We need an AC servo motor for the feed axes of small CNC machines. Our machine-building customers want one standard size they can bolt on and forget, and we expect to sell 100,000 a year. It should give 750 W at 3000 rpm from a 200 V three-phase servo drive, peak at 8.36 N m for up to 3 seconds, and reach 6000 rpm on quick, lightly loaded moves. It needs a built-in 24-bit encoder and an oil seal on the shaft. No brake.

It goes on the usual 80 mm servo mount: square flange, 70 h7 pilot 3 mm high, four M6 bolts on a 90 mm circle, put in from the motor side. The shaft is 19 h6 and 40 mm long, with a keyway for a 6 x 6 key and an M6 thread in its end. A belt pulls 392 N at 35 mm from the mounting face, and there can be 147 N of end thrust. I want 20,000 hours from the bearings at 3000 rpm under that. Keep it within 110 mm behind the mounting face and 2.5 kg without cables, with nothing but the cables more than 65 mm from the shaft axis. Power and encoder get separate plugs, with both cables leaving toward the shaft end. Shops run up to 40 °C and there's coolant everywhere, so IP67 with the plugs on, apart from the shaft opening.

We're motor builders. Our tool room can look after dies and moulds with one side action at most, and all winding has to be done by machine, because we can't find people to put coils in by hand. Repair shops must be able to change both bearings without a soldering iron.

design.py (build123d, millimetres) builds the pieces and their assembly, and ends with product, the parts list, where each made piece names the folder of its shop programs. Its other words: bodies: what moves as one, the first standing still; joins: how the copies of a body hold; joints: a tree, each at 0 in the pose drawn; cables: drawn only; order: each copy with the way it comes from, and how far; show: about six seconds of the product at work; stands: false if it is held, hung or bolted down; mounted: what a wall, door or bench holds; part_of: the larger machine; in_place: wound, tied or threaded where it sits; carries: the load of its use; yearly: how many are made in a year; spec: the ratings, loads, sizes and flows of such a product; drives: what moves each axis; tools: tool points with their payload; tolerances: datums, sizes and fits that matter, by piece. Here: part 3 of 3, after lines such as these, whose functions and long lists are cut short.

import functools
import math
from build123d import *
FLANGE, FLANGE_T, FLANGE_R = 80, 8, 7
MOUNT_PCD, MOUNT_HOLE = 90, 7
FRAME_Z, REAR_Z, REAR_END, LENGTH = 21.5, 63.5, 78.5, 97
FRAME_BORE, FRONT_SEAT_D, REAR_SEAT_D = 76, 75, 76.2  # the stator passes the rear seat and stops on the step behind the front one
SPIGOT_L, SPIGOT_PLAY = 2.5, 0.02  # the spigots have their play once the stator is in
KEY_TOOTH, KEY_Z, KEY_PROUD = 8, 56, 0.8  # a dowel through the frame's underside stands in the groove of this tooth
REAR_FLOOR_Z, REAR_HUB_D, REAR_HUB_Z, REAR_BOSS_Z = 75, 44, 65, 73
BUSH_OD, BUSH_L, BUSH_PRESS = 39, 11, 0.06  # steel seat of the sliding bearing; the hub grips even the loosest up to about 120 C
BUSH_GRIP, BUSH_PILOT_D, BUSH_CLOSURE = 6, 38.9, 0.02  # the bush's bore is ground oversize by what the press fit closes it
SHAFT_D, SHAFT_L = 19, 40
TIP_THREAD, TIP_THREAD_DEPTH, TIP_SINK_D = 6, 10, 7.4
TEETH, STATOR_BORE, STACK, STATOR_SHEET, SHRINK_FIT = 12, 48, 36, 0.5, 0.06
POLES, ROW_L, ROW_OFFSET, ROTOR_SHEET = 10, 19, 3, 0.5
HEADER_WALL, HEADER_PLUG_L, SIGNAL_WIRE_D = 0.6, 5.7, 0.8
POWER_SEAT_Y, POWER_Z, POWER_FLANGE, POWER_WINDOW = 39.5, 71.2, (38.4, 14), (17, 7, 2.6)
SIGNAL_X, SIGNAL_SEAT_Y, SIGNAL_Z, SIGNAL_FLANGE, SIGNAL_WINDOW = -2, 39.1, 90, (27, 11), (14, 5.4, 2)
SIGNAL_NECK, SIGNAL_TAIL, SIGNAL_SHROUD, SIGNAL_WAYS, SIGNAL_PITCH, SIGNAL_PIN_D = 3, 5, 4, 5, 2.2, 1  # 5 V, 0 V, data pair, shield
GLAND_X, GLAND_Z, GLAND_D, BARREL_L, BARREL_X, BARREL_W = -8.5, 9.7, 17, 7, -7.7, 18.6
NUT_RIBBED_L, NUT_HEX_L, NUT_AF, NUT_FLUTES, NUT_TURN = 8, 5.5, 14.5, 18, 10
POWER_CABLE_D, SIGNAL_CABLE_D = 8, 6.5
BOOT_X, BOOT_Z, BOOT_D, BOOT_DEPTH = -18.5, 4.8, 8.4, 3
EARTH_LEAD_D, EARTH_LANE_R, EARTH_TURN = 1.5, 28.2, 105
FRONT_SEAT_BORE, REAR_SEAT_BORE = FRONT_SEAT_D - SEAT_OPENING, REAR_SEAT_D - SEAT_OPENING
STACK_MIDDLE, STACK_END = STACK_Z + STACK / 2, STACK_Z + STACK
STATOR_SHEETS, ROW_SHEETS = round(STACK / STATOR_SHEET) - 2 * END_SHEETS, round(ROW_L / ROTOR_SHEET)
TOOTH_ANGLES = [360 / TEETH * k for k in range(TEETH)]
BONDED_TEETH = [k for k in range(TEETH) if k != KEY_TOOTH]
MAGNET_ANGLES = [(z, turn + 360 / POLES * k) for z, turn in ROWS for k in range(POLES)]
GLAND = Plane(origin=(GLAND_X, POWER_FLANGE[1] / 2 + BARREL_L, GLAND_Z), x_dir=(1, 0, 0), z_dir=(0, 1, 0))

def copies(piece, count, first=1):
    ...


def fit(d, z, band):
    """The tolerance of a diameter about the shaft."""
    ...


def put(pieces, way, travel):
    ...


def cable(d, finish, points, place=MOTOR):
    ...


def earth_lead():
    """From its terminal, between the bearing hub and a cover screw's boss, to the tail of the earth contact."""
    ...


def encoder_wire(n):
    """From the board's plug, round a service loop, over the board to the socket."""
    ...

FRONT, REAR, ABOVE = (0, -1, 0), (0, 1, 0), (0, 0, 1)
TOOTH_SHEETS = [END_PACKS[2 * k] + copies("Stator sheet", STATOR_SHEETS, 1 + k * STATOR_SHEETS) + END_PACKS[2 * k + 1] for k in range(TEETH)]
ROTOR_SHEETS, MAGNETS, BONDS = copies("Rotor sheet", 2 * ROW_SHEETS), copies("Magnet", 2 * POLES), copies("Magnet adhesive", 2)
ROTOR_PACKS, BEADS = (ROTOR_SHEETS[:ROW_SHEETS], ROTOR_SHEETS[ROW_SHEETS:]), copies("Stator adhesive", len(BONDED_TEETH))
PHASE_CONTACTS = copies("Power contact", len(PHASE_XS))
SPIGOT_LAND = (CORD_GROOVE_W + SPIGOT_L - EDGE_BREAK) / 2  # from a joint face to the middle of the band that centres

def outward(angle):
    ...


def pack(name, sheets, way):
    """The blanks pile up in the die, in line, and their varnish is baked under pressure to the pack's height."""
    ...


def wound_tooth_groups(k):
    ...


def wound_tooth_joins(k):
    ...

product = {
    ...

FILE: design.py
    # The adhesive holds the stator with 220 N m at 2 MPa, and the dowel alone holds the peak torque, whatever heat does to the shrink fit
    # The heated frame is shrunk onto the whole ring of teeth; that fit stands in the sizes alone
    # The stator's dowel, and every screw but those of the earth lead and the two plugs, goes in with thread locker, which has no entry here
    "joins": [
        *[join for k in range(TEETH) for join in wound_tooth_joins(k)],
        *[[bead, other, "glue"] for bead, k in zip(BEADS, BONDED_TEETH) for other in ("Frame-1", *TOOTH_SHEETS[k])],
        ["Board receptacle-1", "Connection board-1", "solder"],
        ["Insulating band-1", "Winding resin-1", "glue"],
        *[[a, b, "glue"] for sheets in ROTOR_PACKS for a, b in zip(sheets, sheets[1:])],  # baked bonding varnish
        *[[piece, "Shaft-1", "press"] for piece in (*ROTOR_SHEETS, *copies("Balance ring", 2), "Front bearing inner-1", "Rear bearing inner-1")],
        *[[BONDS[n // ROW_SHEETS], sheet, "glue"] for n, sheet in enumerate(ROTOR_SHEETS)],
        *[[magnet, BONDS[n // POLES], "glue"] for n, magnet in enumerate(MAGNETS)],
        *[[bond, ring, "glue"] for bond, ring in zip(BONDS, copies("Balance ring", 2))],
        *[[piece, "Magnet wrap-1", "glue"] for piece in (*MAGNETS, *BONDS)],
        *[[dowel, "Frame-1", "press"] for dowel in copies("Dowel", 3)],
        ["Dowel-4", "Front bracket-1", "press"],
        ["Bearing bush-1", "Rear bracket-1", "press"],
        ["Bearing retainer-1", "Front bearing outer-1", "glue"],  # retaining compound, so that the screws can't push it off
        ["Circlip-1", "Shaft-1", "snap"],
        *[["Power socket-1", contact, "overmould"] for contact in (*PHASE_CONTACTS, "Earth contact-1")],
        *[["Encoder socket-1", contact, "overmould"] for contact in copies("Signal contact", SIGNAL_WAYS)],
        *[[insert, "Encoder cover-1", "press"] for insert in copies("Cover insert", 4)],  # knurled and set hot
        ["Oil seal-1", "Front bracket-1", "press"],
        ["Code disc-1", "Encoder hub-1", "glue"],
        ["Optical sensor-1", "Encoder board-1", "solder"],
        ["Board header-1", "Encoder board-1", "solder"],
        ["Board plug-1", "Board header-1", "press"],  # held by its own latch
    ],
    # The spigots keep the shaft square to the mounting face, and the bush stays tight in a hot bracket
    "tolerances": {
        "Frame": {"features": [fit(FRONT_SEAT_BORE, FRAME_Z + SPIGOT_LAND, "JS7"), fit(FRAME_BORE, STACK_MIDDLE, "JS7"), fit(REAR_SEAT_BORE, REAR_Z - SPIGOT_LAND, "JS7")]},
        "Front bracket": {"features": [fit(FRONT_SEAT_D - SPIGOT_PLAY, FRAME_Z + SPIGOT_LAND, "js7")]},
        "Rear bracket": {"features": [fit(REAR_SEAT_D - SPIGOT_PLAY, REAR_Z - SPIGOT_LAND, "js7"), fit(BUSH_OD, REAR_HUB_Z + BUSH_GRIP / 2, "JS7")]},
        "Bearing bush": {"features": [fit(BUSH_OD + BUSH_PRESS, BUSH_GRIP / 2, "js6")]},
    },
    "joints": [{"name": "shaft", "type": "hinge", "on": "housing", "moves": "rotor", "at": [0, 0, FLANGE / 2], "axis": list(FRONT)}],
    # With its magnets at 100 C the motor gives 2.51 N m at 4.62 A and 8.6 N m at 16.9 A; the oil seal takes 0.12 N m off both, which leaves 750 W
    "drives": [{"joint": "shaft", "by": ["Coil-1", "Magnet-1"], "rated": 2.39, "peak": 8.36, "speed": 36000, "brake": False}],
    "tools": [{"on": "Shaft-1", "at": [0, -35, FLANGE / 2], "payload_kg": 40}],
    # Supply rails, both from the servo amplifier in its own cabinet:
    #   three phases, 200 V, 4.62 A rated and 16.9 A for 3 s: power cable, plug and socket, receptacle, connection board, coils
    #   5 V, 0.15 A: encoder cable, plug and socket, five wires, encoder board; the position goes back on the RS-485 pair of the same cable
    # Earth runs from the fourth power contact, by a lead of 0.75 mm2, to its own screw on bare metal in the rear bracket.
    # The amplifier's fuses, over-current trip and thermal model protect the winding, which is insulated to class F throughout.
    # There is no brake and no fan. The emergency stop acts on the amplifier's safe torque off input and on its contactor.
    # Earth lead and encoder wires are soldered to the contacts' tails before the sockets go in; the two outer cables run on to the amplifier and are drawn short
    "cables": [
        cable(POWER_CABLE_D, "#15161a rubber", [
            ((-GLAND_X, POWER_Z - GLAND.origin.Y - NUT_RIBBED_L, FLANGE / 2 + POWER_SEAT_Y + GLAND_Z), FRONT),
            ((-GLAND_X, POWER_Z - GLAND.origin.Y - NUT_RIBBED_L - NUT_HEX_L, FLANGE / 2 + POWER_SEAT_Y + GLAND_Z), FRONT),
            ((12.6, 26, 93.7), (0.38, -0.79, 0.46)), ((18, 15.5, 106), (0.25, -0.42, 0.88)),
            ((20.7, 11.5, 117.5), (0.24, -0.25, 0.94)), ((23, 9.5, 126), (0.26, -0.2, 0.94))], Location()),
        cable(SIGNAL_CABLE_D, "#15161a rubber", [
            ((-SIGNAL_X - BOOT_X, SIGNAL_Z - SIGNAL_FLANGE[1] / 2 + BOOT_DEPTH, FLANGE / 2 + SIGNAL_SEAT_Y + BOOT_Z), FRONT),
            ((-SIGNAL_X - BOOT_X, SIGNAL_Z - SIGNAL_FLANGE[1] / 2, FLANGE / 2 + SIGNAL_SEAT_Y + BOOT_Z), FRONT),
            ((23.3, 70.5, 85), (0.2, -1, 0.17)), ((26.6, 51, 94.3), (0.2, -0.8, 0.56)),
            ((35, 32, 117), (0.27, -0.45, 0.85)), ((38, 27.5, 126), (0.3, -0.42, 0.86))], Location()),
        cable(EARTH_LEAD_D, "#4c9a2a plastic", earth_lead()),
        *[cable(SIGNAL_WIRE_D, f"{colour} plastic", encoder_wire(n)) for n, colour in enumerate(("red", "black", "blue", "white", "grey"))],
    ],
    "order": [
        *[group for k in range(TEETH) for group in wound_tooth_groups(k)],
        {"group": "connection board", "steps": [{"put": ["Connection board-1"]}, put("Board receptacle-1", REAR, 5)]},
        {"group": "frame", "steps": [{"put": ["Frame-1"]}, put("Dowel-3", outward(TOOTH_ANGLES[KEY_TOOTH]), 12), put("Dowel-1", FRONT, 10), put("Dowel-2", REAR, 10)]},
        {"group": "stator", "steps": [
            {"put": ["@tooth 1"]}, *[put(f"@tooth {k + 1}", REAR, 55) for k in range(1, TEETH)],
            put("@connection board", REAR, 10), put("@frame", FRONT, 50),  # at 160 C, along its dowel and up to its shoulder
            *[{"put": [bead], "in_place": "poured"} for bead in BEADS],
            put("Insulating band-1", REAR, 12), {"put": ["Winding resin-1"], "in_place": "poured"}]},
        pack("rotor pack 1", ROTOR_PACKS[0], REAR), pack("rotor pack 2", ROTOR_PACKS[1], FRONT),
        {"group": "front bearing", "steps": [{"put": ["Bearing retainer-1"]}, put(["Front bearing inner-1", "Front bearing outer-1"], FRONT, 5)]},
        {"group": "rotor", "steps": [
            {"put": ["Shaft-1"]}, put("Balance ring-1", REAR, 65), put("@rotor pack 1", REAR, 62), put("@rotor pack 2", REAR, 42),
            *[{"put": [bond], "in_place": "poured"} for bond in BONDS],  # spread on the core
            *[put(magnet, outward(angle), 10) for magnet, (_, angle) in zip(MAGNETS, MAGNET_ANGLES)], put("Balance ring-2", REAR, 25),
            {"put": ["Magnet wrap-1"], "in_place": "wound"}, put("@front bearing", FRONT, 62), put("Circlip-1", FRONT, 45),
            put(["Rear bearing inner-1", "Rear bearing outer-1"], REAR, 20)]},
        # each socket is moulded over its contacts
        {"group": "power socket", "steps": [
            {"put": [*PHASE_CONTACTS, "Earth contact-1"]}, put("Power socket-1", ABOVE, 20), put("Power socket O-ring-1", (0, 0, -1), 18)]},
        # the earth terminal goes through the window ahead of the socket, while the bracket lies open
        {"group": "rear end", "steps": [
            {"put": ["Rear bracket-1"]}, put("Bearing bush-1", FRONT, 20), put("@power socket", ABOVE, 18), put(copies("Socket screw", 2), ABOVE, 12),
            put("Lock washer-1", FRONT, 20), put("Earth terminal-1", FRONT, 20), put("Lock washer-2", FRONT, 20), put("Earth screw-1", FRONT, 20),
            put("Shim-1", FRONT, 20), put("Wave washer-1", FRONT, 20), put("Housing O-ring-1", FRONT, 5)]},
        {"group": "code wheel", "steps": [{"put": ["Encoder hub-1"]}, put("Code disc-1", REAR, 5)]},
        {"group": "encoder board", "steps": [{"put": ["Encoder board-1"]}, put("Optical sensor-1", FRONT, 5), put("Board header-1", REAR, 5)]},
        {"group": "encoder socket", "steps": [
            {"put": copies("Signal contact", SIGNAL_WAYS)}, put("Encoder socket-1", ABOVE, 10), put("Encoder socket O-ring-1", (0, 0, -1), 8)]},
        {"group": "cover", "steps": [
            {"put": ["Encoder cover-1"]}, put(copies("Cover insert", 4), ABOVE, 8), put("@encoder socket", ABOVE, 10), put(copies("Socket screw", 2, 3), ABOVE, 12)]},
        {"put": ["Front bracket-1"]},
        put("Oil seal-1", REAR, 30), put("Dowel-4", REAR, 15), put("Front O-ring-1", REAR, 5), put("@rotor", REAR, 70), put(copies("Retainer screw", 3), FRONT, 25),
        put("@stator", REAR, 70), put("@rear end", REAR, 25), put(copies("Body screw", 4), FRONT, 75),
        put("@code wheel", REAR, 10), put("Hub screw-1", REAR, 12), put("Encoder base-1", REAR, 12), put("@encoder board", REAR, 10),
        put(copies("Encoder screw", 3), REAR, 20), put("Cover gasket-1", REAR, 20),
        put("Board plug-1", (0, 0, -1), 8),  # on the cover's wires, with the cover swung up
        put("@cover", REAR, 20), put(copies("Cover screw", 4), REAR, 28),
        put("Encoder plug-1", ABOVE, 12), put(copies("Encoder plug screw", 2), ABOVE, 15),
        put(["Power plug-1", "Gland nut-1"], ABOVE, 12), put(copies("Power plug screw", 2), ABOVE, 20),
    ],
    "show": [{"move": {"shaft": 90}, "seconds": 0.6}, {"move": {"shaft": 180}, "seconds": 0.6}, {"move": {"shaft": 270}, "seconds": 0.6},
             {"move": {"shaft": 1080}, "seconds": 2.2}, {"move": {"shaft": 0}, "seconds": 2.4}],
    "carries": [{"on": ["Shaft-1"], "newtons": 392}],
    "stands": False,
    "mounted": ["Front bracket-1"],
    "part_of": "feed axis of a CNC machine",
    "spec": {
        "grams": 2200, "size": [FLANGE, SHAFT_L + LENGTH, None], "volts": 200, "watts": 750,
        "ip": 67,  # with both plugs on, and apart from the shaft opening
        "mates": [["Front bracket-1", f"PCD {MOUNT_PCD}"], ["Shaft-1", f"M{TIP_THREAD}"]],
        "loads": [{"on": "Shaft-1", "newtons": 392, "way": [0, 0, -1], "at": [0, -35, FLANGE / 2]},
                  {"on": "Shaft-1", "newtons": 147, "way": list(REAR), "at": [0, -SHAFT_L, FLANGE / 2]},
                  {"joint": "shaft", "newton_metres": 8.36}],
    },
}
